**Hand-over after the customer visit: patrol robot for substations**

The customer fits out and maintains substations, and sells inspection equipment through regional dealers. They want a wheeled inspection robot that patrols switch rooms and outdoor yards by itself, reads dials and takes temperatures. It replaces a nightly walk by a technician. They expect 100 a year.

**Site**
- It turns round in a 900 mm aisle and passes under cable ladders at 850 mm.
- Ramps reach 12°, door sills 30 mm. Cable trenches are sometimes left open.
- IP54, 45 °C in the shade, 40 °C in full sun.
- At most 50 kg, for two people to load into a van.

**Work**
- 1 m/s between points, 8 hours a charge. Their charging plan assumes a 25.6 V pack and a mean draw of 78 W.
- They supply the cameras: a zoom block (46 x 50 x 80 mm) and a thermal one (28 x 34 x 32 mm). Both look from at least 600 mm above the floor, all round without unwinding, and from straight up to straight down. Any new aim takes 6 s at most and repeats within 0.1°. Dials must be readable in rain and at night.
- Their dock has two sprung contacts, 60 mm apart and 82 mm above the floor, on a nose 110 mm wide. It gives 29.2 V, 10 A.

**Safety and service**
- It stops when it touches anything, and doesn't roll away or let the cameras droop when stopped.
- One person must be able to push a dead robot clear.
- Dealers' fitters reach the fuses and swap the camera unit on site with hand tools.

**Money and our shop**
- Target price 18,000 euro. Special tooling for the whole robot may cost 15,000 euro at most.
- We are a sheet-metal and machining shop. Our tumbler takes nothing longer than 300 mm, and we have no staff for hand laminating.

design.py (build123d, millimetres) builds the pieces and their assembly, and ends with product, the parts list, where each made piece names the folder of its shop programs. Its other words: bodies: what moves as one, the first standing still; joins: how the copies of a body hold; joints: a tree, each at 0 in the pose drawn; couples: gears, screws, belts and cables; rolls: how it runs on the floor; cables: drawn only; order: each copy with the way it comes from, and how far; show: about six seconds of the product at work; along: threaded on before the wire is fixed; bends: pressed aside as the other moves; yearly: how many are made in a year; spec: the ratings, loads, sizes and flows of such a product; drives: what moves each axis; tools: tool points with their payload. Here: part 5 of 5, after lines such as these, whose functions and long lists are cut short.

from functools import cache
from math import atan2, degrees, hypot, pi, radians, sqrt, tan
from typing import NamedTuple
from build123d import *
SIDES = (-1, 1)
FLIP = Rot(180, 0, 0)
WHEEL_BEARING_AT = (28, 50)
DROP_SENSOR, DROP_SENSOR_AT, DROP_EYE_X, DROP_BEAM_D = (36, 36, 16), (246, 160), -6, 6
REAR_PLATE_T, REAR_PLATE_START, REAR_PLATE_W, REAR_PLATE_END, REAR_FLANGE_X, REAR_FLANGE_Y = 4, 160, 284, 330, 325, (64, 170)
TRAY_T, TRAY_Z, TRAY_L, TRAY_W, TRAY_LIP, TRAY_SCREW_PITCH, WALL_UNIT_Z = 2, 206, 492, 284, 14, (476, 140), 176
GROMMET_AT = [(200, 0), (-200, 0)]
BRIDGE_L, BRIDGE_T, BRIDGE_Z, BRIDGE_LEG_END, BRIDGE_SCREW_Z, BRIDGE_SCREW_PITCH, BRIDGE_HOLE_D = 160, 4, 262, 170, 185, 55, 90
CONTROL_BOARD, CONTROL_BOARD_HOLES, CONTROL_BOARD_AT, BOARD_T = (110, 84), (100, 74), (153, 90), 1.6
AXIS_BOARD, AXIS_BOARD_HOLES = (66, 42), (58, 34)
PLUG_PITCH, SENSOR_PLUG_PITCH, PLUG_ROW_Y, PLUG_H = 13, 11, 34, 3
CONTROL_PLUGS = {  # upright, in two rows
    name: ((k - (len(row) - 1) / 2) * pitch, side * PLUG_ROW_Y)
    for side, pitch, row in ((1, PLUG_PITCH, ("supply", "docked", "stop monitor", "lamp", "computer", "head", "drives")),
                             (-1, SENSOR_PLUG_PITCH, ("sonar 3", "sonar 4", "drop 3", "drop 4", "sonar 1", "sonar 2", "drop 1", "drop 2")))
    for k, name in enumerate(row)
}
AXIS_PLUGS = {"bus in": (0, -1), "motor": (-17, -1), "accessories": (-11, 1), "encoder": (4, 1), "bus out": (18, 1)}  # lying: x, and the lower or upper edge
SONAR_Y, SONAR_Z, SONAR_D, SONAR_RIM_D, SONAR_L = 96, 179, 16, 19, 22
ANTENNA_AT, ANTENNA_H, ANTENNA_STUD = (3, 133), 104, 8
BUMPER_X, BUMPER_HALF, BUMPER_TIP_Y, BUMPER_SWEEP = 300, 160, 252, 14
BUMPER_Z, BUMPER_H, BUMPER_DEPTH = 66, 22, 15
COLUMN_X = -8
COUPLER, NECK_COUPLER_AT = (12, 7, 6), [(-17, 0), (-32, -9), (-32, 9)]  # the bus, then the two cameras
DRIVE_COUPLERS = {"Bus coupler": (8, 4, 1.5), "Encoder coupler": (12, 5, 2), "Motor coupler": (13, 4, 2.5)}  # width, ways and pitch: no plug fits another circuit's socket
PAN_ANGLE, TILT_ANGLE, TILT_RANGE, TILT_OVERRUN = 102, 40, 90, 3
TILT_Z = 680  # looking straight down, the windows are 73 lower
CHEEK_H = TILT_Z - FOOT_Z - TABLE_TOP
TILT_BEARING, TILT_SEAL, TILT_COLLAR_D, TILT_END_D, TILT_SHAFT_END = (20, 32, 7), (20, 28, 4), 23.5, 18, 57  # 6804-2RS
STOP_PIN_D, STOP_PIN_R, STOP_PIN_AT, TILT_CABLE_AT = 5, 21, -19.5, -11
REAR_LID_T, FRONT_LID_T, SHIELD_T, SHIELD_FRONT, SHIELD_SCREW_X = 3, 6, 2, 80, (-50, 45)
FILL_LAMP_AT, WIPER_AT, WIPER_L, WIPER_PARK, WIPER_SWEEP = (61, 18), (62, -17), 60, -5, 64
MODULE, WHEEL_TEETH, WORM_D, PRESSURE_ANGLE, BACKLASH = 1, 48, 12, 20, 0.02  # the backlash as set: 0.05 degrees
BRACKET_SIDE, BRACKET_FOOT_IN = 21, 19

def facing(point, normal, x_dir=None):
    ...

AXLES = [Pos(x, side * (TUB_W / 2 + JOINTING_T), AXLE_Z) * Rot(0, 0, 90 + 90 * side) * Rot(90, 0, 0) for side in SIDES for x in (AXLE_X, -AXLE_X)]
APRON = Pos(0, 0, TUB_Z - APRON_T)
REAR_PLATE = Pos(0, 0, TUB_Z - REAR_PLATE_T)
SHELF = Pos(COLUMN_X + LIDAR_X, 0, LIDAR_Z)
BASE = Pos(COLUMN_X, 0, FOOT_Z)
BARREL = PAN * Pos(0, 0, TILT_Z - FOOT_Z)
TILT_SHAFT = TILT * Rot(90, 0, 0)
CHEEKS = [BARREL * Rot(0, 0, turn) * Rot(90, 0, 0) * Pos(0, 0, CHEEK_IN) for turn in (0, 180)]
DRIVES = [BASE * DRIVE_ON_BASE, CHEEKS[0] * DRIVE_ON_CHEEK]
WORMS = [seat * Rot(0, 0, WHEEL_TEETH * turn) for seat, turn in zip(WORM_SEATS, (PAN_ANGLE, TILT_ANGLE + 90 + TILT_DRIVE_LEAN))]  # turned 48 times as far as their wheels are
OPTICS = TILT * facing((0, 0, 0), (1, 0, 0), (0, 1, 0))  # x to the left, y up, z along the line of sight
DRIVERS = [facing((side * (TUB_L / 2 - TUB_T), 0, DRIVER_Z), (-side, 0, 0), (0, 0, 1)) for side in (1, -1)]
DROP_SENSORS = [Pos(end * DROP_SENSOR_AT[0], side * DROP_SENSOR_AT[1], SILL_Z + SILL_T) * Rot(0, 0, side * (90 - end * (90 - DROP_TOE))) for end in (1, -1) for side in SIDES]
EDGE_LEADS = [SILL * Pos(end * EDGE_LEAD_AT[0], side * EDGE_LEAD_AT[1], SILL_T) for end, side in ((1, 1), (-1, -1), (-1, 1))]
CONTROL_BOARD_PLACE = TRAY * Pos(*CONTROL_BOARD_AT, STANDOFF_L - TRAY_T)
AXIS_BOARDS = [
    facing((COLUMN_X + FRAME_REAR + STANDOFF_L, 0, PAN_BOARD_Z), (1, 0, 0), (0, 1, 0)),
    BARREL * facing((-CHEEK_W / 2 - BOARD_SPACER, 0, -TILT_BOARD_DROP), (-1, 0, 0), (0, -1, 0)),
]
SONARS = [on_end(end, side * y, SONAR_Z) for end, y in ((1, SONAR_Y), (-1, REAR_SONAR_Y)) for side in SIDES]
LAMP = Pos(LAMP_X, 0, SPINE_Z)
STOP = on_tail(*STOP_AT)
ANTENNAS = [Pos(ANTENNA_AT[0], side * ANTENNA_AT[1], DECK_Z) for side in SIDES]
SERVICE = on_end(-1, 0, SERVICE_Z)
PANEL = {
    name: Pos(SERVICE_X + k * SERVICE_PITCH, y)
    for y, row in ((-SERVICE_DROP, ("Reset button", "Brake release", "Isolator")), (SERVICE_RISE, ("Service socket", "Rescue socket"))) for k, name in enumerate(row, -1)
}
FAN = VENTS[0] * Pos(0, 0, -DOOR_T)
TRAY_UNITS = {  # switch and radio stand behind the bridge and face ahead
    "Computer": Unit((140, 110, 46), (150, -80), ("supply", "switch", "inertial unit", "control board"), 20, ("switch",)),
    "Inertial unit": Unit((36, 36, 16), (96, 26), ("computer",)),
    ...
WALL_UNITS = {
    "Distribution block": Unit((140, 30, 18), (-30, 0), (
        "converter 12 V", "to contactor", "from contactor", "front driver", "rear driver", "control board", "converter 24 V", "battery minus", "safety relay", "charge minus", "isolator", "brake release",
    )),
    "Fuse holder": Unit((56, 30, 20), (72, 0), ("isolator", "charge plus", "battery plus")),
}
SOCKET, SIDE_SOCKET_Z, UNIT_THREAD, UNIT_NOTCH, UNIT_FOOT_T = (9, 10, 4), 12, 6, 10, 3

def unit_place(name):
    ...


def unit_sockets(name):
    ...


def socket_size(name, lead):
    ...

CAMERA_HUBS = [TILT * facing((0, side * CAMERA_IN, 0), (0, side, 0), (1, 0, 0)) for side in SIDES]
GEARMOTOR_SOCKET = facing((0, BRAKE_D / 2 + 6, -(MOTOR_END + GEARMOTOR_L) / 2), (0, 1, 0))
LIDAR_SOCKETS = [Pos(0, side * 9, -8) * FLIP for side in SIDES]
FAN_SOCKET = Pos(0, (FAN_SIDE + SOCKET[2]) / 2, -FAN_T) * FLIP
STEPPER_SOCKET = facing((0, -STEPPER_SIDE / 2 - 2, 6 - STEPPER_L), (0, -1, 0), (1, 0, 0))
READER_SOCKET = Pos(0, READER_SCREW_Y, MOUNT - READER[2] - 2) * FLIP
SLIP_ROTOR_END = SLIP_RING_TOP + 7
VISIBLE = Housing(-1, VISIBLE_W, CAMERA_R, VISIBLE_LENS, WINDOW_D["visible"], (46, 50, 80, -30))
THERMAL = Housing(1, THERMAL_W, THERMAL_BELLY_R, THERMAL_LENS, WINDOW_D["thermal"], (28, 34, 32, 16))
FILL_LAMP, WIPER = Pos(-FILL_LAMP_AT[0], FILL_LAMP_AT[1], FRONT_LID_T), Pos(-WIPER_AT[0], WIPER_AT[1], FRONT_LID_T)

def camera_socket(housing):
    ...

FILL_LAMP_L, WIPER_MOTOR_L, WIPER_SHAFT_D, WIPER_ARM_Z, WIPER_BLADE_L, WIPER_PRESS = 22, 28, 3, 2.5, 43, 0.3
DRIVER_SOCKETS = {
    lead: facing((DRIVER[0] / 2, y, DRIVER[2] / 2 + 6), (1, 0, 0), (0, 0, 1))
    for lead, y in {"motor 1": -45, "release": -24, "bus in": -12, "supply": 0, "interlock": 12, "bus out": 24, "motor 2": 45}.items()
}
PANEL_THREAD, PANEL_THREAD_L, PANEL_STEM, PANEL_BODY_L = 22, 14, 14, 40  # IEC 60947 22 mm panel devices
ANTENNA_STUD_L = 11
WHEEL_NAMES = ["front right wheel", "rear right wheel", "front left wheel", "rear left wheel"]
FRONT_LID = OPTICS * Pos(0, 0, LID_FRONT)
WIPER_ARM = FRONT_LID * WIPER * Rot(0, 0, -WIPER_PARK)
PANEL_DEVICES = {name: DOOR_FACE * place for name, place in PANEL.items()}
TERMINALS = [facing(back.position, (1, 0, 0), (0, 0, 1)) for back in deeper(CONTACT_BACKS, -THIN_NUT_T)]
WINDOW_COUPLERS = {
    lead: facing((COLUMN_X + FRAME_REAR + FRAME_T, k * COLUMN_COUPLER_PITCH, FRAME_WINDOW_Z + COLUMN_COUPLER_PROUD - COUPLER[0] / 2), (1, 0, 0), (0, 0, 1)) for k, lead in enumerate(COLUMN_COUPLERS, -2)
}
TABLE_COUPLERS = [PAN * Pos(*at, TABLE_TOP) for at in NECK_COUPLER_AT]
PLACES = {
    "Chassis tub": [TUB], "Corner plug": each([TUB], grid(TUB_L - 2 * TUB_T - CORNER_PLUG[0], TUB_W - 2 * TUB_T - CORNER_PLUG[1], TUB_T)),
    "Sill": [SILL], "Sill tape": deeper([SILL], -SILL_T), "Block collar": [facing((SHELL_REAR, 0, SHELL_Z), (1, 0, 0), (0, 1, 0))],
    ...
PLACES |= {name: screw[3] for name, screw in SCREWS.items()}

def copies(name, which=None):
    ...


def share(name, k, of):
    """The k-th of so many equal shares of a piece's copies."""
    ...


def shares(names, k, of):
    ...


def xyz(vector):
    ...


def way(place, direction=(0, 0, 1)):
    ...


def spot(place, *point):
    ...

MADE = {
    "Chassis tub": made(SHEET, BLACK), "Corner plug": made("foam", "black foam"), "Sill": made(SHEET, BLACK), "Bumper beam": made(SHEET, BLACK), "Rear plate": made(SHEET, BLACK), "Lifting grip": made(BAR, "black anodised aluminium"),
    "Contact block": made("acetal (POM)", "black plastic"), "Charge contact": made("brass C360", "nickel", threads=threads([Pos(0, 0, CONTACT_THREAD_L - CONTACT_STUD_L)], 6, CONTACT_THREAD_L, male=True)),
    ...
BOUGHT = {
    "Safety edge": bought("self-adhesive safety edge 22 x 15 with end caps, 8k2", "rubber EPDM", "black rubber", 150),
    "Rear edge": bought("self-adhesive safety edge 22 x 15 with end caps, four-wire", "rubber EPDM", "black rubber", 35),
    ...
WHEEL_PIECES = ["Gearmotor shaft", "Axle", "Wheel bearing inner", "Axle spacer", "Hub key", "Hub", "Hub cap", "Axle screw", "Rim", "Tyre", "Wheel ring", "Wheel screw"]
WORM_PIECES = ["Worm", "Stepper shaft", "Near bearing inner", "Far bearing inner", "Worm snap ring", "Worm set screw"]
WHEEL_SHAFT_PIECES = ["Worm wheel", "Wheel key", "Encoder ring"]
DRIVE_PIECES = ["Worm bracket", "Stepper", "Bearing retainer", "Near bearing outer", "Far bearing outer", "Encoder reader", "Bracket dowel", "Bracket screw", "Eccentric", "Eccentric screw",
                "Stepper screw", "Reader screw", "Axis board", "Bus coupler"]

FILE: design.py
PAN_PIECES = ["Pan spindle", "Pan bearing inner", "Spindle spacer", "Thrust washer", "Locknut", "Slip ring rotor", "Rotor sleeve", "Pan table", "Spindle screw", "Tilt cheek", "Cheek screw", "Cheek dowel", "Stop pin",
              "Tilt bearing outer", "Tilt seal", "Board spacer", "Tilt board screw", "Head cover", "Head cover screw", "Crown seal", "Neck seal", "Flank seal", "Neck coupler"]
TILT_PIECES = ["Tilt shaft", "Shaft bush", "Tilt bearing inner", "Stop finger", "Camera hub", "Camera hub screw", "Camera set screw", "Camera screw", "Front lid screw", "Rear lid screw", "Shield screw",
               "Fill lamp", "Wiper motor", *[name for name in PLACES if name.startswith(("Visible", "Thermal"))]]
BODIES = {
    "frame": ["Chassis tub-1"],
    **{name: shares(WHEEL_PIECES, k, 4) for k, name in enumerate(WHEEL_NAMES)},
    "pan body": shares(PAN_PIECES, 0, 1) + shares(WHEEL_SHAFT_PIECES, 0, 2) + shares(DRIVE_PIECES, 1, 2),
    "cameras": shares(TILT_PIECES, 0, 1) + shares(WHEEL_SHAFT_PIECES, 1, 2),
    "pan worm": shares(WORM_PIECES, 0, 2),
    "tilt worm": shares(WORM_PIECES, 1, 2),
    "wiper": ["Wiper shaft-1", "Wiper arm-1", "Wiper blade-1"],
}


def joined(name, host, how, which=None):
    """Joins a piece's copies to the host's, in equal shares; a host with a number takes them all."""
    hosts = [host] if host[-1].isdigit() else copies(host)
    own = copies(name, which)
    return [[copy, hosts[k * len(hosts) // len(own)], how] for k, copy in enumerate(own)]


STOP_NUT, LAMP_NUT = len(PANEL), len(PANEL) + 1  # among the panel nuts
TUB_NUTS = ("Housing nut", "Bridge nut", "Apron nut", "Hatch nut", "Tray nut", "Unit nut")
JOINS = [
    *joined("Sill", "Chassis tub", "weld"),  # TIG stitch welds; seam sealer between them and in the tub's corners is not drawn
    # self-clinching nuts and studs
    *[join for nut in TUB_NUTS for join in joined(nut, "Chassis tub", "press")],
    *joined("Door nut", "Panel backing", "press"), *joined("Case nut", "Electronics tray", "press"), *joined("Frame nut", "Deck bridge", "press"), *joined("Shelf nut", "Lidar shelf", "press"),
    *joined("Standoff", "Electronics tray", "press", range(4)), *joined("Standoff", "Column frame", "press", range(4, 8)), *joined("Fan stud", "Service door", "press"),
    *joined("Head stud", "Head saddle", "press"), *joined("Saddle nut", "Head saddle", "press"), *joined("Clamp stud", "Battery hatch", "press"),
    # self-adhesive foam and rubber, and contact adhesive
    *[join for name, host in (
        ("Corner plug", "Chassis tub"), ("Safety edge", "Bumper beam"), ("Rear edge", "Rear plate"), ("Sill tape", "Sill"), ("Block collar", "Shell"), ("Block tape", "Sill"),
        ("Hatch gasket", "Battery hatch"), ("Hatch washer", "Battery hatch"), ("Door gasket", "Service door"), ("Door washer", "Service door"),
        ("Axle collar", "Bearing housing"), ("Tyre", "Rim"), ("Seam strip", "Column back"), ("Neck seal", "Pan table"), ("Crown seal", "Head cover-1"), ("Shaft bush", "Tilt shaft"),
        ("Flank seal", "Tilt cheek"), ("Lidar seal", "Slot liner"), ("Neck coupler", "Pan table"), ("Column coupler", "Column frame"), ("Deck seal", "Shell"), ("Column seal", "Column cap"),
        ("Motor coupler", "Column frame"), ("Encoder coupler", "Column frame"),
    ) for join in joined(name, host, "glue")],
    *joined("Bus coupler", "Column frame", "glue", [0]), *joined("Bus coupler", "Pan table", "glue", [1]),
    *joined("Battery pad", "Battery hatch", "glue", range(4)), *joined("Battery pad", "Battery clamp", "glue", (4, 5)),
    # methacrylate adhesive; the lamp's nut is bonded so that the lamp unscrews from outside
    *joined("Shell block", "Shell", "glue"), *joined("Column collar", "Shell", "glue"), *joined("Slot liner", "Column cover", "glue"), *joined("Panel nut", "Shell", "glue", [LAMP_NUT]), *joined("Panel backing", "Shell", "glue"),
    *joined("Cover spacer", "Column cover", "glue", range(4)), *joined("Cover spacer", "Column back", "glue", (4, 5)),
    # polyurethane adhesive sealant, in a closed bead that takes in the pegs
    *joined("Louvre", "Service door", "glue", [0]), *joined("Louvre", "Column back", "glue", [1]),
    # retaining compound
    ["Encoder ring-2", "Tilt shaft-1", "glue"],
    # silicone, which can be cut again; the camera hubs are bedded in it too, which is not drawn
    *joined("Visible window", "Visible front lid", "glue"), *joined("Thermal window", "Thermal front lid", "glue"), *joined("Fill lamp", "Visible front lid", "glue"),
    *joined("Rotor sleeve", "Slip ring rotor", "press"), *joined("Rotor sleeve", "Pan spindle", "press"),
    # Bearings and seals are drawn at their nominal sizes; where they are pressed, their seats are k5 on shafts, and K7 and H8 in bores
    *joined("Wheel bearing outer", "Bearing housing", "press"), *joined("Wheel bearing inner", "Axle", "press"), *joined("Wheel seal", "Bearing housing", "press"),
    *joined("Pan bearing outer", "Head base", "press"), *joined("Pan seal", "Head base", "press"),
    *joined("Tilt bearing outer", "Tilt cheek", "press"), *joined("Tilt seal", "Tilt cheek", "press"),
    *joined("Near bearing inner", "Worm", "press"), *joined("Far bearing inner", "Worm", "press"), *joined("Bracket dowel", "Worm bracket", "press"),
    *joined("Cheek dowel", "Pan table", "press"), *joined("Stop pin", "Tilt cheek-2", "press"), *joined("Stop finger", "Tilt shaft", "press"), *joined("Charge contact", "Contact block", "press"),
    *joined("Shell insert", "Shell block", "press"),  # knurled, and melted in
    *joined("Stop contacts", "Stop button", "press"), *joined("Isolator contacts", "Isolator", "press"),  # they latch on
    *joined("Wiper arm", "Wiper shaft", "press"), *joined("Wiper blade", "Wiper arm", "glue"),  # the arm is clamped on the flat, and the blade slides into it
]


def hinge(name, on, moves, place, **words):
    return {"name": name, "type": "hinge", "on": on, "moves": moves, "at": xyz(place.position), "axis": way(place), **words}


JOINTS = [
    *[hinge(name, "frame", name, facing(spot(axle, 0, 0, WHEEL_BEARING_AT[1]), (0, 1, 0))) for name, axle in zip(WHEEL_NAMES, AXLES)],
    hinge("pan", "frame", "pan body", BASE),
    # The stop pins lie TILT_OVERRUN beyond the controller's range.
    hinge("tilt", "pan body", "cameras", TILT_SHAFT, range=[-TILT_RANGE - TILT_ANGLE, TILT_RANGE - TILT_ANGLE]),
    hinge("pan worm", "frame", "pan worm", WORMS[0]),
    hinge("tilt worm", "pan body", "tilt worm", WORMS[1]),
    hinge("wiper", "cameras", "wiper", WIPER_ARM * FLIP, range=[0, WIPER_SWEEP]),
]


# ---------------------------------------------------------------- order of assembly
def first(name, k=0):
    return [{"put": copies(name, [k])}]


def fit(name, which=None, travel=30, along=(0, 0, 1), also=None):
    """Steps that bring copies in along a direction of their own; those that come the same way go together."""
    ways = {}
    for k in range(len(PLACES[name])) if which is None else which:
        ways.setdefault(tuple(way(PLACES[name][k], along)), []).extend(copies(name, [k]) + (copies(also, [k]) if also else []))
    return [{"put": names, "from": list(direction), "travel": travel} for direction, names in ways.items()]


def steer(name, k, *moves):
    """A copy that goes in by several moves, given in its own frame from its place outward."""
    return [{"put": copies(name, [k]), "path": [xyz(out(PLACES[name][k], *move)) for move in moves]}]


def bearing(name, k, travel, along=(0, 0, 1)):
    return fit(f"{name} bearing outer", [k], travel, along, also=f"{name} bearing inner")


def unit(name, steps, *moves):
    """A group that is built aside, and the moves, from its place outward, by which it goes in."""
    moves = [xyz(move) for move in moves]
    route = {"path": moves} if len(moves) > 1 else {"from": xyz(Vector(moves[0]).normalized()), "travel": round(Vector(moves[0]).length)}
    return [{"group": name, "steps": steps}, {"put": [f"@{name}"], **route}]


def out(place, *move):
    return spot(place, *move) - place.position


BACK, AHEAD = (0, 0, -1), (1, 0, 0)


def wheel_drive(k):
    axle = AXLES[k]
    return unit(f"{WHEEL_NAMES[k]} drive", [
        *first("Bearing housing", k), *bearing("Wheel", 2 * k, 60), *fit("Axle spacer", [k], 45), *fit("Bearing spacer", [k], 45), *bearing("Wheel", 2 * k + 1, 40), *fit("Wheel circlip", [k]), *fit("Wheel seal", [k], 15),
        *fit("Axle collar", [k], 50), *fit("Axle", [k], 100, BACK), *steer("Hub key", k, (0, 0, 3.2), (30, 0, 0)),
        *fit("Hub", [k], 40), *fit("Hub cap", [k], 10), *fit("Axle screw", [k]),
        *fit("Gearmotor", [k], 40, BACK, also="Gearmotor shaft"), *fit("Gearbox screw", share("Gearbox screw", k, 4), 150), *fit("Housing gasket", [k], 160, BACK),
    ], out(axle, 0, 0, 200)) + fit("Housing screw", share("Housing screw", k, 4), 90)


def wheel(k):
    return [*unit(WHEEL_NAMES[k], [*first("Rim", k), *fit("Tyre", [k], 60)], out(AXLES[k], 0, 0, 60)), *fit("Wheel ring", [k], 10), *fit("Wheel screw", share("Wheel screw", k, 4))]


def worm_drive(k, name, *moves):
    return unit(f"{name} drive", [
        *first("Worm bracket", k),
        *unit(f"{name} worm", [*first("Worm", k), *bearing("Near", k, 10), *fit("Worm snap ring", [k], 5), *bearing("Far", k, 10, BACK)], out(WORMS[k], 0, 0, 60)),
        *fit("Bearing retainer", [k], 10), *fit("Stepper", [k], 35, BACK, also="Stepper shaft"), *fit("Stepper screw", share("Stepper screw", k, 2), 60), *fit("Worm set screw", [k]),
    ], *moves) + [*fit("Bracket dowel", [k], 50), *steer("Eccentric", k, (0, 0, 3), (-40, 0, 0)), *fit("Eccentric screw", [k], 60), *fit("Bracket screw", [k], 60)]


def reader(k):
    return fit("Encoder reader", [k], 20, BACK) + fit("Reader screw", share("Reader screw", k, 2))


def cheek(k, extras):
    return unit(f"cheek {k + 1}", [*first("Tilt cheek", k), *fit("Tilt seal", [k], 20, BACK), *bearing("Tilt", k, 15, BACK), *fit("Flank seal", [k], 10), *extras], out(CHEEKS[k], 0, 0, 50))


def camera(k, kind, extras):
    def own(name):
        return fit(name, share(name, k, 2))

    return [
        *unit(f"{kind} tube", [*first(f"{kind} housing"), {"put": copies("Camera hub", [k]), "path": [xyz(out(CAMERA_HUBS[k], 0, 0, 4)), xyz(out(OPTICS, 0, 0, -110))]}, *own("Camera hub screw")], out(CAMERA_HUBS[k], 0, 0, 30)),
        *fit("Camera set screw", [k], 70), *fit(f"{kind} camera", None, 110), *own("Camera screw"), *fit(f"{kind} gasket", [0], 10),
        *unit(f"{kind} front", [*first(f"{kind} front lid"), *fit(f"{kind} window", None, 10), *extras], out(OPTICS, 0, 0, 45)), *own("Front lid screw"),
        *fit(f"{kind} gasket", [1], 5, BACK), *fit(f"{kind} rear lid", None, 8, BACK), *fit("Rear lid screw", share("Rear lid screw", k, 2), 14), *fit(f"{kind} sun shield", None, 10), *own("Shield screw"),
    ]


# The head is finished, run in and tried on the bench; each eccentric is turned until its worm has no play at the wheel's tightest place, and the slip ring's stay is centred after that.
# Its leads are threaded by their small plugs, and coupled on the table before the covers and the cameras' lids go on.
HEAD_ORDER = [
    *first("Head base"), *bearing("Pan", 0, 60), *fit("Spindle spacer", None, 50), *fit("Pan spacer", None, 50), *bearing("Pan", 1, 30), *fit("Pan snap ring"), *fit("Pan seal", None, 15),
    *unit("saddle", [
        *first("Head saddle"), *fit("Saddle nut", None, 10), *fit("Head stud", None, 45, BACK), *unit("cap", [*first("Column cap"), *fit("Column seal", None, 10, BACK)], (0, 0, 45)),
        *fit("Head spacer"), *fit("Head pad", None, 45),
    ], (0, 0, -50)), *fit("Head nut", None, 40),
    *unit("panning body", [
        *first("Tilt shaft"), *fit("Stop finger"), *fit("Shaft bush", None, 10), *fit("Wheel key", [1], 10), *fit("Worm wheel", [1], 70), *fit("Encoder ring", [1], 50),
        *cheek(0, reader(1)), *worm_drive(1, "tilt", out(DRIVES[1], 0, 80, 0)), *cheek(1, fit("Stop pin", None, 15)),
        *unit("table", [
            *first("Pan table"), *fit("Pan spindle", None, 15, BACK), *fit("Spindle screw"), *fit("Neck seal", None, 10), *fit("Neck coupler", None, 10), *fit("Bus coupler", [1], 10), *fit("Cheek dowel", None, 15, BACK),
        ], (0, 0, -30)), *fit("Cheek screw"), *fit("Board spacer", None, 10), *fit("Axis board", [1]), *fit("Tilt board screw"),
    ], (0, 0, 100)),
    *fit("Thrust washer", None, 45, BACK), *fit("Encoder ring", [0], 45, BACK), *reader(0), *fit("Wheel key", [0], 10), *fit("Worm wheel", [0], 40, BACK), *fit("Locknut", None, 15),
    *worm_drive(0, "pan", (0, 3, 0), (0, 0, -3), (130, 0, 0)),
    *unit("slip ring", [
        *first("Slip ring stay"), *fit("Slip ring", None, 10, also="Slip ring rotor"), *fit("Slip ring screw"), *fit("Slip ring nut"), *fit("Rotor sleeve", None, 10),
    ], (0, 0, -40)), *fit("Stay screw"),
    *fit("Head cover", [0], 60, AHEAD), *fit("Crown seal", None, 50, BACK), *fit("Head cover", [1], 60, AHEAD), *fit("Head cover screw"),
    *camera(0, "Visible", [*fit("Fill lamp"), *fit("Wiper motor", None, 20, BACK, also="Wiper shaft"), *unit("wiper", [*first("Wiper arm"), *fit("Wiper blade", None, 10, BACK)], out(WIPER_ARM, 0, 0, 10))]),
    *camera(1, "Thermal", []),
]
# Service: the fuses lie behind the rear door. With the column's covers off, five plugs in the frame's window and six screws free the head, and eight screws the shell, which lifts off over the column.
# Both filter mats pull out of their louvres from outside, without a tool; the fan comes away with the door.
# The battery is a workshop job: with the tub's ends on trestles it rests on its two catches while the screws come out, and is lowered on its hatch.
ORDER = [
    *first("Chassis tub"), *fit("Sill", None, 20, BACK), *[step for nut in TUB_NUTS for step in fit(nut, None, 10)],
    *fit("Corner plug", None, 140), *[step for k in (0, 1) for step in steer("Motor driver", k, (0, 0, 6), (130, 0, 0))], *fit("Driver screw"), *[step for k in range(4) for step in wheel_drive(k)],
    *fit("Lead grommet", None, 10), *[step for k in range(4) for step in steer("Drop sensor", k, (0, 0, 10), (80, 0, 0))], *fit("Drop sensor screw"),
    *unit("bumper", [
        *first("Bumper beam"), *fit("Lifting grip", (0, 1), 20, BACK), *fit("Grip screw", range(4)), *fit("Safety edge", None, 30, AHEAD),
    ], (0, 0, -50)),
    *fit("Block tape", None, 10), *unit("charging plate", [
        *first("Rear plate"), *fit("Lifting grip", (2, 3), 20, BACK), *fit("Grip screw", range(4, 8)), *fit("Rear edge", None, 30, AHEAD), *fit("Contact block"), *fit("Block screw"), *fit("Charge contact", None, 65),
        *[step for name in ("Contact washer", "Contact back nut", "Ring terminal", "Contact nut") for step in fit(name, None, 20)],
    ], (-120, 0, 0)),
    *fit("Apron screw"), *fit("Sill tape", None, 10),
    *unit("tray", [
        *first("Electronics tray"), *fit("Case nut", None, 10), *fit("Standoff", range(4), 15, BACK), *fit("Grommet", None, 15),
        *[step for name in TRAY_UNITS for step in fit(name)], *fit("Case screw", None, 55), *fit("Control board"), *fit("Board screw", range(4)),
    ], (0, 0, 50)), *fit("Tray screw"), *[step for name in WALL_UNITS for step in fit(name)], *fit("Unit screw"),
    *unit("bridge", [*first("Deck bridge"), *fit("Frame nut", None, 10)], (0, 0, 100)), *fit("Bridge screw"),
    *unit("column", [
        *first("Column frame"), *fit("Column coupler", None, 130), *[step for name in DRIVE_COUPLERS for step in fit(name, [0], 130)],
        *fit("Standoff", range(4, 8), 15, BACK), *fit("Axis board", [0], 130), *fit("Board screw", range(4, 8), 130),
    ], (0, 0, 30)),
    *fit("Frame screw"),
    *unit("shell", [
        *first("Shell"), *fit("Block collar", None, 30, (0, -1, 0)), *fit("Shell block", None, 30, BACK), *fit("Shell insert", None, 15), *fit("Sonar"), *fit("Sonar nut"), *fit("Panel nut", [LAMP_NUT]), *fit("Antenna"), *fit("Antenna nut"),
        *unit("door frame", [*first("Panel backing"), *fit("Door nut", None, 10)], out(SERVICE, 0, 0, -20)),
        *fit("Stop backing", None, 10, BACK), *fit("Stop button", None, 50), *fit("Panel nut", [STOP_NUT], 50), *fit("Stop contacts", None, 35, BACK),
        *fit("Column collar", None, 30, BACK), *fit("Deck seal", None, 25),
    ], (0, 0, 500)), *fit("Shell screw"), *[step for k in range(4) for step in wheel(k)],
    *unit("door", [
        *first("Service door"), *fit("Fan stud", None, 40, BACK), *fit("Louvre", [0], 10), *fit("Filter mat", [0], 90, (0, -1, 0)), *fit("Cooling fan", None, 40, BACK), *fit("Fan nut", None, 15),
        *fit("Door washer", None, 10, BACK), *fit("Door gasket", None, 10, BACK), *[step for name in PANEL for step in fit(name, None, 50)],
        *fit("Panel nut", range(len(PANEL)), 50), *fit("Isolator contacts", None, 35, BACK),
    ], out(SERVICE, 0, 0, 60)), *fit("Door screw"),
    *unit("lidar", [*first("Lidar shelf"), *fit("Shelf nut", None, 10), *fit("Lidar"), *fit("Lidar screw")], (130, 0, 0)), *fit("Shelf screw"),
    *unit("head", HEAD_ORDER, (0, 0, 90)), *fit("Saddle screw"),
    *unit("back cover", [*first("Column back"), *fit("Cover spacer", (4, 5), 40, BACK), *fit("Seam strip", None, 10), *fit("Louvre", [1], 10), *fit("Filter mat", [1], 90, (0, -1, 0))], (-50, 0, 0)),
    *unit("front cover", [*first("Column cover"), *fit("Slot liner", None, 120, (-1, 0, 0)), *fit("Lidar seal", None, 120, (-1, 0, 0)), *fit("Cover spacer", range(4), 10, BACK)], (140, 0, 0)),
    *fit("Column screw"), *fit("Status lamp"),
    # The battery goes in last, with the robot on trestles.
    *unit("battery", [
        *first("Battery hatch"), *fit("Clamp stud", None, 20, BACK), *fit("Hatch washer", None, 10, BACK), *fit("Hatch gasket", None, 15), *fit("Battery pad", range(4), 10), *fit("Battery"),
        *unit("clamp", [*first("Battery clamp"), *fit("Battery pad", (4, 5), 140, BACK)], (0, 0, 150)), *fit("Clamp nut", None, 15),
    ], (0, 0, -170)), *fit("Catch spacer", None, 10), *fit("Hatch catch", None, 10), *fit("Catch screw"), *fit("Hatch screw"),
]

# ---------------------------------------------------------------- cables
BEND = 3.3  # radius over diameter
LANES = (246, 249, 252)  # between the units on the tray and the bridge
SIDE_LANE, END_LANE, WALL_LANE, BOARD_LANE = 146, 257, 268, 232
HEAD = BARREL * Rot(90, 0, 0)  # x ahead, y up, z toward the visible camera
RED, DARK, DATA, SIGNAL = "red rubber", "black rubber", "blue rubber", "grey rubber"


def course(d, corners, body="frame"):
    """Points and directions along a line of corners, each of which is rounded."""
    points = [Vector(corner) for corner in corners]
    ways = [(b - a).normalized() for a, b in zip(points, points[1:])]
    stations = [(points[0], ways[0])]
    for point, a, b in zip(points[1:], ways, ways[1:]):
        reach = BEND * d * tan(radians(a.get_angle(b) / 2))
        stations += [(point - a * reach, a), (point + b * reach, b)] if reach > 0.01 else []
    return [[body, xyz(point), xyz(heading)] for point, heading in [*stations, (points[-1], ways[-1])]]


def cable(d, finish, *corners, body="frame"):
    return {"d": d, "finish": finish, "through": course(d, corners, body)}


def leaving(place, length):
    return [place.position, spot(place, 0, 0, length)]


def entering(place, length):
    return leaving(place, length)[::-1]


def lane(z, *stops):
    """Corners at one height; a stop is an (x, y), or an upright socket at either end."""
    ends = [[stop.position] if isinstance(stop, Location) else [] for stop in (stops[0], stops[-1])]
    return [*ends[0], *[(*tuple(stop.position if isinstance(stop, Location) else stop)[:2], z) for stop in stops], *ends[1]]


def socket(name, lead):
    return unit_place(name) * unit_sockets(name)[lead] * Pos(0, 0, socket_size(name, lead)[2])


def driver_socket(k, lead):
    return DRIVERS[k] * DRIVER_SOCKETS[lead] * Pos(0, 0, SOCKET[2])


def coupler_end(place, end):
    return place * facing((end * COUPLER[0] / 2, 0, COUPLER[2] / 2), (end, 0, 0))


def column_coupler(lead, end):
    """end is 1 for the head's plug, on top, and -1 for the robot's lead."""
    return coupler_end(WINDOW_COUPLERS[lead], end)


def control_plug(name):
    return CONTROL_BOARD_PLACE * Pos(*CONTROL_PLUGS[name], BOARD_T)

def axis_plug(k, name, aside=0):
    x, edge = AXIS_PLUGS[name]
    return AXIS_BOARDS[k] * facing((x + aside, edge * AXIS_BOARD[1] / 2, BOARD_T + PLUG_H), (0, edge, 0))


def rising(place, z):
    """Out of a device in the shell's end, and up between shell and tub."""
    x = END_LANE if place.position.X > 0 else -END_LANE
    return [place.position, (x, place.position.Y, place.position.Z), (x, place.position.Y, z)]


def from_wall(name, lead, z):
    """Out of a unit on the tub's rear wall, and up past the tray's edge."""
    mouth = socket(name, lead).position
    return [mouth, (-WALL_LANE, mouth.Y, mouth.Z), (-WALL_LANE, mouth.Y, z)]


def branch(d, finish, lead, z, *stops):
    """From the distribution block, along a lane, to an upright socket."""
    return cable(d, finish, *from_wall("Distribution block", lead, z), *lane(z, *stops))


def panel_lead(name, x=0, y=0):
    return PANEL_DEVICES[name] * Pos(x, y, -PANEL_BODY_L)


def release_feed(mouth, x):
    """From the distribution block or the rescue socket to the key switch."""
    lug = panel_lead("Brake release", x, 4).position
    return cable(2.5, DARK, mouth, (-END_LANE - 2, mouth.Y, mouth.Z), (-END_LANE - 2, lug.Y, lug.Z), lug)


def isolator_lead(side, name):
    """It hangs in a loop, so that the door comes away."""
    lug, mouth = spot(PANEL_DEVICES["Isolator"], side * 12, -20, 12 - PANEL_BODY_L), socket(name, "isolator").position
    return cable(5, RED, lug, (lug.X, lug.Y, lug.Z - 30), (-WALL_LANE, mouth.Y, lug.Z - 30), (-WALL_LANE, mouth.Y, mouth.Z), mouth)


def to_driver(k, lead, z):
    """From a lane down through the tray's grommet."""
    place = driver_socket(k, lead)
    x, y = GROMMET_AT[k][0], 0.4 * place.position.Y
    return [(x, y, z), (x, y, TRAY_Z - 12), *entering(place, 12)]


def within(frame, *points):
    return [spot(frame, *point) for point in points]


def to_side(name, lead, z):
    """From a lane down into a socket in a unit's side; the bend begins behind the plug."""
    corner, mouth = entering(socket(name, lead), 14)
    return [(corner.X, corner.Y, z), corner, mouth]


def from_switch(lead, z):
    return to_side("Ethernet switch", lead, z)[::-1]


def edge_lead(k, z):
    """From a safety edge's underside, beneath its plate, and up through the sill."""
    x, y, _ = EDGE_LEADS[k].position
    end, low = (BUMPER_X + BUMPER_DEPTH / 2, APRON) if x > 0 else (-REAR_FLANGE_X - BUMPER_DEPTH / 2, REAR_PLATE)
    return [*lane(low.position.Z - 2.5, Pos(end, y, BUMPER_Z), (x, y)), (x, y, z)]


def camera_feed(side, lead):
    """Data and power of one camera: from the switch to its coupler in the column's window, and from there to the slip ring."""
    x, y, _ = column_coupler(lead, 1).position
    return [
        cable(3, DATA, *from_switch(lead, LANES[1]), (-30, y / 2, LANES[1]), (-30, y / 2, 272), (x, y, 272), column_coupler(lead, -1).position),
        cable(2.5, DATA, column_coupler(lead, 1).position, (x, y, 461), (-35, side * 2.5, 461), (COLUMN_X, side * 2.5, 461), spot(DRIVES[0], 0, side * 2.5, -BRACKET_SIDE)),
    ]


def up_the_spindle(x, z, y):
    """From the slip ring's rotor to the height y above the table."""
    return within(HEAD, (x, DRIVES[0].position.Z + SLIP_ROTOR_END - TILT_Z, z), (x, y - CHEEK_H, z))


def tilting(d, finish, fixed, y, z, side, *onward):
    """A cable that hangs in a loop behind the tilt shaft, enters its cross hole and leaves by one of its ends."""
    moving = within(TILT_SHAFT, (-TILT_COLLAR_D / 2 - 2, y, TILT_CABLE_AT + z), (0, y, TILT_CABLE_AT + z), (0, y, side * (TILT_SHAFT_END - 2)))
    loop = within(HEAD, (-38, -8, TILT_CABLE_AT + z), (-34, 14, TILT_CABLE_AT + z))
    return {"d": d, "finish": finish, "through": course(d, [*fixed, *loop], "pan body") + course(d, [*moving, *onward], "cameras")}


def camera_lead(k, side, *onward):
    """From the slip ring's rotor to a coupler on the table, and from there through the tilt shaft."""
    return [
        cable(2.5, DATA, *up_the_spindle(1, side * 1.3, 6.5), spot(HEAD, -13, 6.5 - CHEEK_H, side * 8), *entering(coupler_end(TABLE_COUPLERS[k], 1), 5), body="pan body"),
        tilting(2.5, DATA, [*leaving(coupler_end(TABLE_COUPLERS[k], -1), 9), spot(HEAD, -42, -34, side * 2 - 4)], 0, side * 1.6, side, *onward),
    ]


def accessory_lead(side, end):
    return tilting(1.5, SIGNAL, leaving(axis_plug(1, "accessories", side * 2), 8), side * 3, 0, 1, *within(OPTICS, (-65, side * 3, 0), (-63, side * 17, 15)), *entering(FRONT_LID * end * FLIP, 10))


# Rails; every branch has two cores, and its minus lands on the block's common bar beside the battery's.
#   25.6 V, 40 A fuse, 6 mm2: battery socket, fuse holder, isolator, the block's first plus bar. From it, fused 5 A: the 12 V converter; 3 A each: safety relay, control board and brake release.
#   25.6 V drives, 34 A peak, 6 mm2: first bar, contactor, second bar. From it, fused 20 A each, 2 x 2.5 mm2: two dual drivers (2 x 8 A); 3 A: the 24 V converter.
#   24 V, 2 A, from that converter: pan board, slip ring, tilt board, and so pan, tilt and wiper. The contactor cuts all seven drives.
#   12 V, 5 A: computer, cooling fan, radio, lidar, and the switch, which feeds both cameras over Ethernet; they see on through a stop.
#   5 V and 3.3 V: on the control board for sonars and drop sensors, on each axis board for its encoder and the wiper.
#   Charge, 29.2 V 10 A, 2.5 mm2: the dock's own voltage closes the charge relay, so a flat or cut-off pack charges, and the contacts are dead off the dock.
#     It lands on the battery's side of the isolator, through its own 15 A fuse beside the main one. Its signal contact tells the control board that the robot has docked.
#   Gauge: the pack counts its own charge, and reports it over CAN through the socket's signal pins. The bus runs control board, front driver, rear driver, pack, and is terminated at both ends.
# Loads
#   Wheel motor (8 A peak), its brake, Hall sensors and encoder: one hybrid cable to a channel of the nearer driver; the drivers are on CAN.
#   Pan and tilt stepper (1.2 A a phase) and encoder: the A4988 and the SSI input of its axis board; the boards are on RS-485, biased on the control board and terminated there and on the tilt board.
#   Sonars, drop sensors, status lamp: control board. Inertial unit: computer, USB. Lidar, cameras, radio, service socket: Ethernet switch.
#   Fill lamp and wiper: accessory plug of the tilt board. Cooling fan (0.25 A): straight from the 12 V converter, so it runs whenever the computer does.
#   On each board and among the couplers, plugs differ in series or pin count wherever a swapped lead would do harm; the three buses leave the control board past a TVS array each.
# Stop circuit; without power the brakes close.
#   Stop button: both NC contacts to the safety relay's two channels. It drops the contactor, and watches its mirror contact, until the reset button is pressed.
#   Safety edges: the front one on one 8k2 input of the relay, the two rear ones in series on the other; they drop the contactor too.
#     On the control board's back-off line the relay closes it again, with the drivers' enables toward the pressed edge held open.
#   Brake release: a key switch that stays where it is turned. To the left it feeds the drivers' release inputs, and so the four brakes (24 V, 1.3 A), from the pack;
#     to the right from the rescue socket, where any 24 V supply frees a robot whose pack is flat, cut off or dead. Neither way passes the relay, whose stop input it opens.
#   An edge stops the robot within its own travel from 0.15 m/s; the controller keeps to that in reverse, and when lidar or sonars see anything within a metre.
#   A drop sensor stops it within 275 from 0.8 m/s (0.1 s, then 2 m/s2); it goes faster only on stretches that the map shows to be clear of edges.
# The leads of what the shell and the door carry have a service loop, and the looms are tied to tray, bridge and column; neither is drawn
CABLES = [
    # battery, fuse, isolator
    cable(5, RED, *from_wall("Fuse holder", "battery plus", LANES[1]), *lane(LANES[1], (-95, 90), socket("Battery socket", "plus"))),
    branch(5, DARK, "battery minus", LANES[1], (-225, 22), (-125, 22), socket("Battery socket", "minus")),
    isolator_lead(-1, "Fuse holder"), isolator_lead(1, "Distribution block"),
    # drives
    branch(5, RED, "to contactor", 257, (-240, -79), socket("Contactor", "in")),
    branch(5, RED, "from contactor", 257, (-225, -50), socket("Contactor", "out")),
    cable(6, DARK, *from_wall("Distribution block", "front driver", LANES[2]), (-225, -40, LANES[2]), (-150, -10, LANES[2]), *to_driver(0, "supply", LANES[2])),
    cable(6, DARK, *from_wall("Distribution block", "rear driver", LANES[0]), *to_driver(1, "supply", LANES[0])),
    *[cable(6, DARK, *lane(182, axle * GEARMOTOR_SOCKET, driver_socket(k % 2, "motor 2" if k in (0, 3) else "motor 1"))) for k, axle in enumerate(AXLES)],
    branch(4, DARK, "converter 24 V", LANES[2], (-225, 14), (-40, 14), socket("Converter 24 V", "in")),
    cable(3, DARK, *lane(LANES[2], socket("Converter 24 V", "head"), (-22, 30)), (-22, 30, 276), *entering(axis_plug(0, "bus in", 2), 24)),
    # charging
    *[cable(4, finish, *leaving(facing(spot(terminal, 18, 0, 3), (0, 0, 1)), 14), (-END_LANE, side * 4 - 114, 125), *lane(LANES[2], (-END_LANE, side * 4 - 114), socket("Charge relay", "contacts") * Pos(0, side * 2.5)))
      for terminal, finish, side in zip(TERMINALS, (DARK, RED), SIDES)],
    cable(4, RED, *from_wall("Fuse holder", "charge plus", LANES[2] + 5), *lane(LANES[2] + 5, (-236, 72), (-236, -90), socket("Charge relay", "plus"))),
    branch(4, DARK, "charge minus", LANES[2] + 9, (-230, 19), (-230, -84), socket("Charge relay", "minus")),
    cable(3, SIGNAL, *lane(LANES[0] - 2, socket("Charge relay", "docked"), (-100, -66), (50, -66), (90, 100), control_plug("docked"))),
    # electronics
    branch(4, DARK, "safety relay", LANES[0], (-235, 30), socket("Safety relay", "supply")),
    branch(3, DARK, "control board", LANES[0] - 3, (-225, -22), (-40, -22), (80, 60), control_plug("supply")),
    branch(4, DARK, "converter 12 V", LANES[2], (-225, -98), (-30, -95), socket("Converter 12 V", "in")),
    cable(3, DARK, *lane(LANES[0], socket("Converter 12 V", "computer"), (58, -30)), *to_side("Computer", "supply", LANES[0])),
    cable(3, DARK, *lane(LANES[1], socket("Converter 12 V", "switch"), (20, -127)), *to_side("Ethernet switch", "supply", LANES[1])),
    cable(3, DARK, *lane(LANES[0], socket("Converter 12 V", "radio"), (22, 60)), *to_side("Radio", "supply", LANES[0])),
    cable(4, DARK, *lane(LANES[1], socket("Converter 12 V", "lidar"), SHELF * LIDAR_SOCKETS[1])),
    cable(2.5, DARK, *leaving(FAN * FAN_SOCKET, 10), *lane(BOARD_LANE, spot(FAN * FAN_SOCKET, 0, 0, 10), (-WALL_LANE, -138), (-60, -138)), *lane(LANES[0] - 3, (0, -138), socket("Converter 12 V", "fan"))),
    # stop circuit
    cable(4, SIGNAL, *leaving(STOP * Pos(0, 0, -PANEL_BODY_L) * FLIP, 14), (-166, 85, 223), *lane(LANES[0] + 9, (-166, 85), socket("Safety relay", "stop button"))),
    cable(3, SIGNAL, *edge_lead(0, LANES[0] + 2), *lane(LANES[0] + 2, (225, SIDE_LANE), (-100, SIDE_LANE), socket("Safety relay", "edge"))),
    *[cable(3, SIGNAL, *edge_lead(k, LANES[0] - 3), *lane(LANES[0] - 3, (-228, side * 96), (-205, 54 + side * 20), socket("Safety relay", "rear edges") * Pos(0, side * 2))) for k, side in zip((1, 2), SIDES)],
    *[cable(3, SIGNAL, *rising(panel_lead(name), LANES[1]), *lane(LANES[1], (-225, 46), socket("Safety relay", lead))) for name, lead in (("Reset button", "reset"), ("Brake release", "brake release"))],
    release_feed(socket("Distribution block", "brake release").position, 4), release_feed(panel_lead("Rescue socket", -4).position, -4),
    cable(3, DARK, *rising(panel_lead("Brake release", -4, -4), LANES[0] - 6), (-170, 22, LANES[0] - 6), (-60, -9, LANES[0] - 6), *to_driver(0, "release", LANES[0] - 6)),
    cable(3, DARK, *rising(panel_lead("Brake release", 4, -4), LANES[0] - 6), *to_driver(1, "release", LANES[0] - 6)),
    cable(3, SIGNAL, *lane(LANES[2] + 5, socket("Safety relay", "coil"), socket("Contactor", "coil"))),
    cable(3, SIGNAL, *lane(LANES[0], socket("Safety relay", "monitor"), (-80, 40), (80, 44), (100, 100), control_plug("stop monitor"))),
    cable(3, SIGNAL, *lane(LANES[0] - 3, socket("Safety relay", "front driver"), (-90, 4)), *to_driver(0, "interlock", LANES[0] - 3)),
    cable(3, SIGNAL, *lane(LANES[0] - 3, socket("Safety relay", "rear driver"), (-165, -3)), *to_driver(1, "interlock", LANES[0] - 3)),
    # data
    cable(3, DATA, *from_switch("computer", LANES[1]), (40, -10, LANES[1]), *to_side("Computer", "switch", LANES[1])),
    cable(3, DATA, *from_switch("radio", LANES[0] - 6), *to_side("Radio", "switch", LANES[0] - 6)),
    cable(4, DATA, *from_switch("lidar", LANES[0]), *lane(LANES[0], (-40, -50), SHELF * LIDAR_SOCKETS[0])),
    cable(4, DATA, *rising(panel_lead("Service socket", 4), 222), (-225, -31, 222), (-170, -31, LANES[0]), *to_side("Ethernet switch", "service socket", LANES[0])),
    cable(3, SIGNAL, *lane(LANES[0] - 7, socket("Inertial unit", "computer"), (125, 20)), *to_side("Computer", "inertial unit", LANES[0] - 7)),
    cable(3, SIGNAL, *lane(LANES[0] - 7, control_plug("computer"), (172, 30)), *to_side("Computer", "control board", LANES[0] - 7)),
    cable(3, SIGNAL, *lane(LANES[1], control_plug("head"), (90, -6), (-22, -30)), (-22, -30, 276), *entering(axis_plug(0, "bus in", -2), 24)),
    cable(3, SIGNAL, *lane(BOARD_LANE, control_plug("drives"), (215, 60)), *to_driver(0, "bus out", BOARD_LANE)),
    cable(3, SIGNAL, *to_driver(0, "bus in", 222)[::-1], (175, 20, 222), (130, 20, 222), (112, 2, 222), (-150, 2, 222), *to_driver(1, "bus in", 222)),
    cable(3, SIGNAL, *lane(LANES[0] - 3, socket("Battery socket", "gauge"), (-100, -12)), *to_driver(1, "bus out", LANES[0] - 3)),
    cable(3, SIGNAL, *lane(262, LAMP * Pos(0, 0, -PANEL_THREAD_L - 4), control_plug("lamp"))),
    *[cable(3, SIGNAL, *rising(SONARS[k] * Pos(0, 0, -SONAR_L), z), *lane(z, (235, SIDES[k] * SONAR_Y), (228, 30), control_plug(f"sonar {k + 1}"))) for k, z in ((0, 236), (1, 240))],
    *[cable(3, SIGNAL, *rising(SONARS[k] * Pos(0, 0, -SONAR_L), z), *lane(z, (-225, SIDES[k - 2] * SIDE_LANE), (74, SIDES[k - 2] * SIDE_LANE), (74, 56), control_plug(f"sonar {k + 1}"))) for k, z in ((2, 238), (3, 234))],
    *[cable(3, SIGNAL, *lane(BOARD_LANE - 4 * k, sensor * Pos(0, 0, DROP_SENSOR[2] + SOCKET[2]), (238, 40), control_plug(f"drop {k + 1}"))) for k, sensor in enumerate(DROP_SENSORS[:2])],
    *[cable(3, SIGNAL, *lane(z, DROP_SENSORS[k] * Pos(0, 0, DROP_SENSOR[2] + SOCKET[2]), *[(x, SIDES[k - 2] * SIDE_LANE) for x in (-215, 74)], (74, 56), control_plug(f"drop {k + 1}"))) for k, z in ((2, 242), (3, 230))],
    *[cable(2.5, DARK, *lane(BRIDGE_Z + 1.5, antenna * Pos(0, 0, -ANTENNA_STUD_L), (ANTENNA_AT[0], side * 166)), *lane(BOARD_LANE + 10, (ANTENNA_AT[0], side * 166), (-92, side * 166)), *to_side("Radio", lead, BOARD_LANE + 10))
      for antenna, side, lead in zip(ANTENNAS, SIDES, ("right antenna", "left antenna"))],
    # column, up to the slip ring
    *camera_feed(-1, "visible camera"), *camera_feed(1, "thermal camera"),
    *[cable(2, finish, *leaving(axis_plug(0, lead), 5), *entering(column_coupler(lead, -1), 5)) for lead, finish in (("bus out", DARK), ("encoder", SIGNAL))],
    cable(2.5, DARK, *leaving(axis_plug(0, "motor"), 16), (-62, -46, 284), (-62, -46, 350), *entering(column_coupler("motor", -1), 14)),
    cable(2, DARK, *leaving(column_coupler("bus out", 1), 85), (-35, 0, 461), (COLUMN_X - 2, 0, 461), spot(DRIVES[0], -2, 0, -BRACKET_SIDE)),
    cable(2.5, DARK, *leaving(column_coupler("motor", 1), 54), (-61, -46, 460), (-61, -46, 512), *entering(PLACES["Stepper"][0] * STEPPER_SOCKET, 52)),
    cable(2, SIGNAL, *leaving(column_coupler("encoder", 1), 64), (-61, -22, 470), (-61, -22, 518), (-30, -38, 518), *entering(DRIVES[0] * READER_SOCKET, 7)),
    # head, from the slip ring on
    cable(2, DARK, *up_the_spindle(-1.3, 0, COUPLER[2] / 2), coupler_end(TABLE_COUPLERS[0], 1).position, body="pan body"),
    cable(2, DARK, coupler_end(TABLE_COUPLERS[0], -1).position, *entering(axis_plug(1, "bus in"), 9), body="pan body"),
    cable(2.5, DARK, *leaving(PLACES["Stepper"][1] * STEPPER_SOCKET, 9), spot(HEAD, 29, 2.5 - CHEEK_H, AXIS_PLUGS["motor"][0]), *entering(axis_plug(1, "motor"), 9.5), body="pan body"),
    cable(2, SIGNAL, *leaving(DRIVES[1] * READER_SOCKET, 7), spot(HEAD, -33, 0, 7), *entering(axis_plug(1, "encoder"), 15), body="pan body"),
    *camera_lead(1, 1, *within(OPTICS, (-67, 0, 0), (-67, 0, -48)), *entering(OPTICS * camera_socket(VISIBLE), 14)),
    *camera_lead(2, -1, *entering(OPTICS * camera_socket(THERMAL), 12)),
    accessory_lead(1, FILL_LAMP * Pos(0, 0, -FILL_LAMP_L)), accessory_lead(-1, WIPER * Pos(0, 0, -FRONT_LID_T - WIPER_MOTOR_L)),
]

product = {
    "name": "Wheeled power inspection robot",
    "yearly": 100,
    "pieces": {**{name: {"folder": name.lower().replace(" ", "_"), **words} for name, words in MADE.items()}, **BOUGHT},
    "bodies": BODIES,
    "joins": JOINS,
    "joints": JOINTS,
    "couples": [{"follows": f"{name} worm", "drive": name, "ratio": WHEEL_TEETH, "between": [f"Worm-{k}", f"Worm wheel-{k}"]} for k, name in ((1, "pan"), (2, "tilt"))],
    # Wheels: 0.32 N m x 30 x 0.9. Head: half of 0.42 N m x 48 x 0.43 through a worm that locks itself and runs in grease; weight and seals ask under 1 N m of it.
    # The throated teeth bear 130 MPa at 1 N m and 260 at 4. A stall at full current gives 8.7 N m for a moment: 360 N on the near bearing, and 110 MPa at the root of a tooth.
    "drives": [
        *[{"joint": name, "by": shares(["Gearmotor", "Gearmotor shaft"], k, 4), "rated": 8, "peak": 16, "speed": 600, "brake": True} for k, name in enumerate(WHEEL_NAMES)],
        {"joint": "pan", "by": ["Stepper-1", "Stepper shaft-1"], "rated": 4, "peak": 6, "speed": 60},
        {"joint": "tilt", "by": ["Stepper-2", "Stepper shaft-2"], "rated": 4, "peak": 6, "speed": 40},
        {"joint": "wiper", "by": ["Wiper motor-1", "Wiper shaft-1"], "rated": 0.05, "peak": 0.15, "speed": 180},
    ],
    "bends": [["Wiper blade-1", "Visible window-1"], ["Wiper blade-1", "Visible front lid-1"]],
    "rolls": {"along": [1, 0, 0], "wheels": [[name, f"Tyre-{k + 1}"] for k, name in enumerate(WHEEL_NAMES)]},
    "tools": [{"on": "Visible window-1", "at": xyz(PLACES["Visible window"][0].position), "payload_kg": 0}],  # it carries nothing but its cameras
    "cables": CABLES,
    "order": ORDER,
    "show": [
        {"move": {"roll": 500, "pan": -PAN_ANGLE, "tilt": -TILT_ANGLE}, "seconds": 2},
        {"move": {"pan": -190, "tilt": 25}, "seconds": 1.5},
        {"move": {"wiper": WIPER_SWEEP}, "light": True, "seconds": 0.5},
        {"move": {"wiper": 0, "tilt": -75}, "seconds": 1.5},
        {"move": {"roll": 0, "pan": 0, "tilt": 0}, "seconds": 2},
    ],
    "spec": {"grams": 43000, "volts": 25.6, "watts": 78, "run_hours": 8, "ip": 54, "ambient": 45},
}
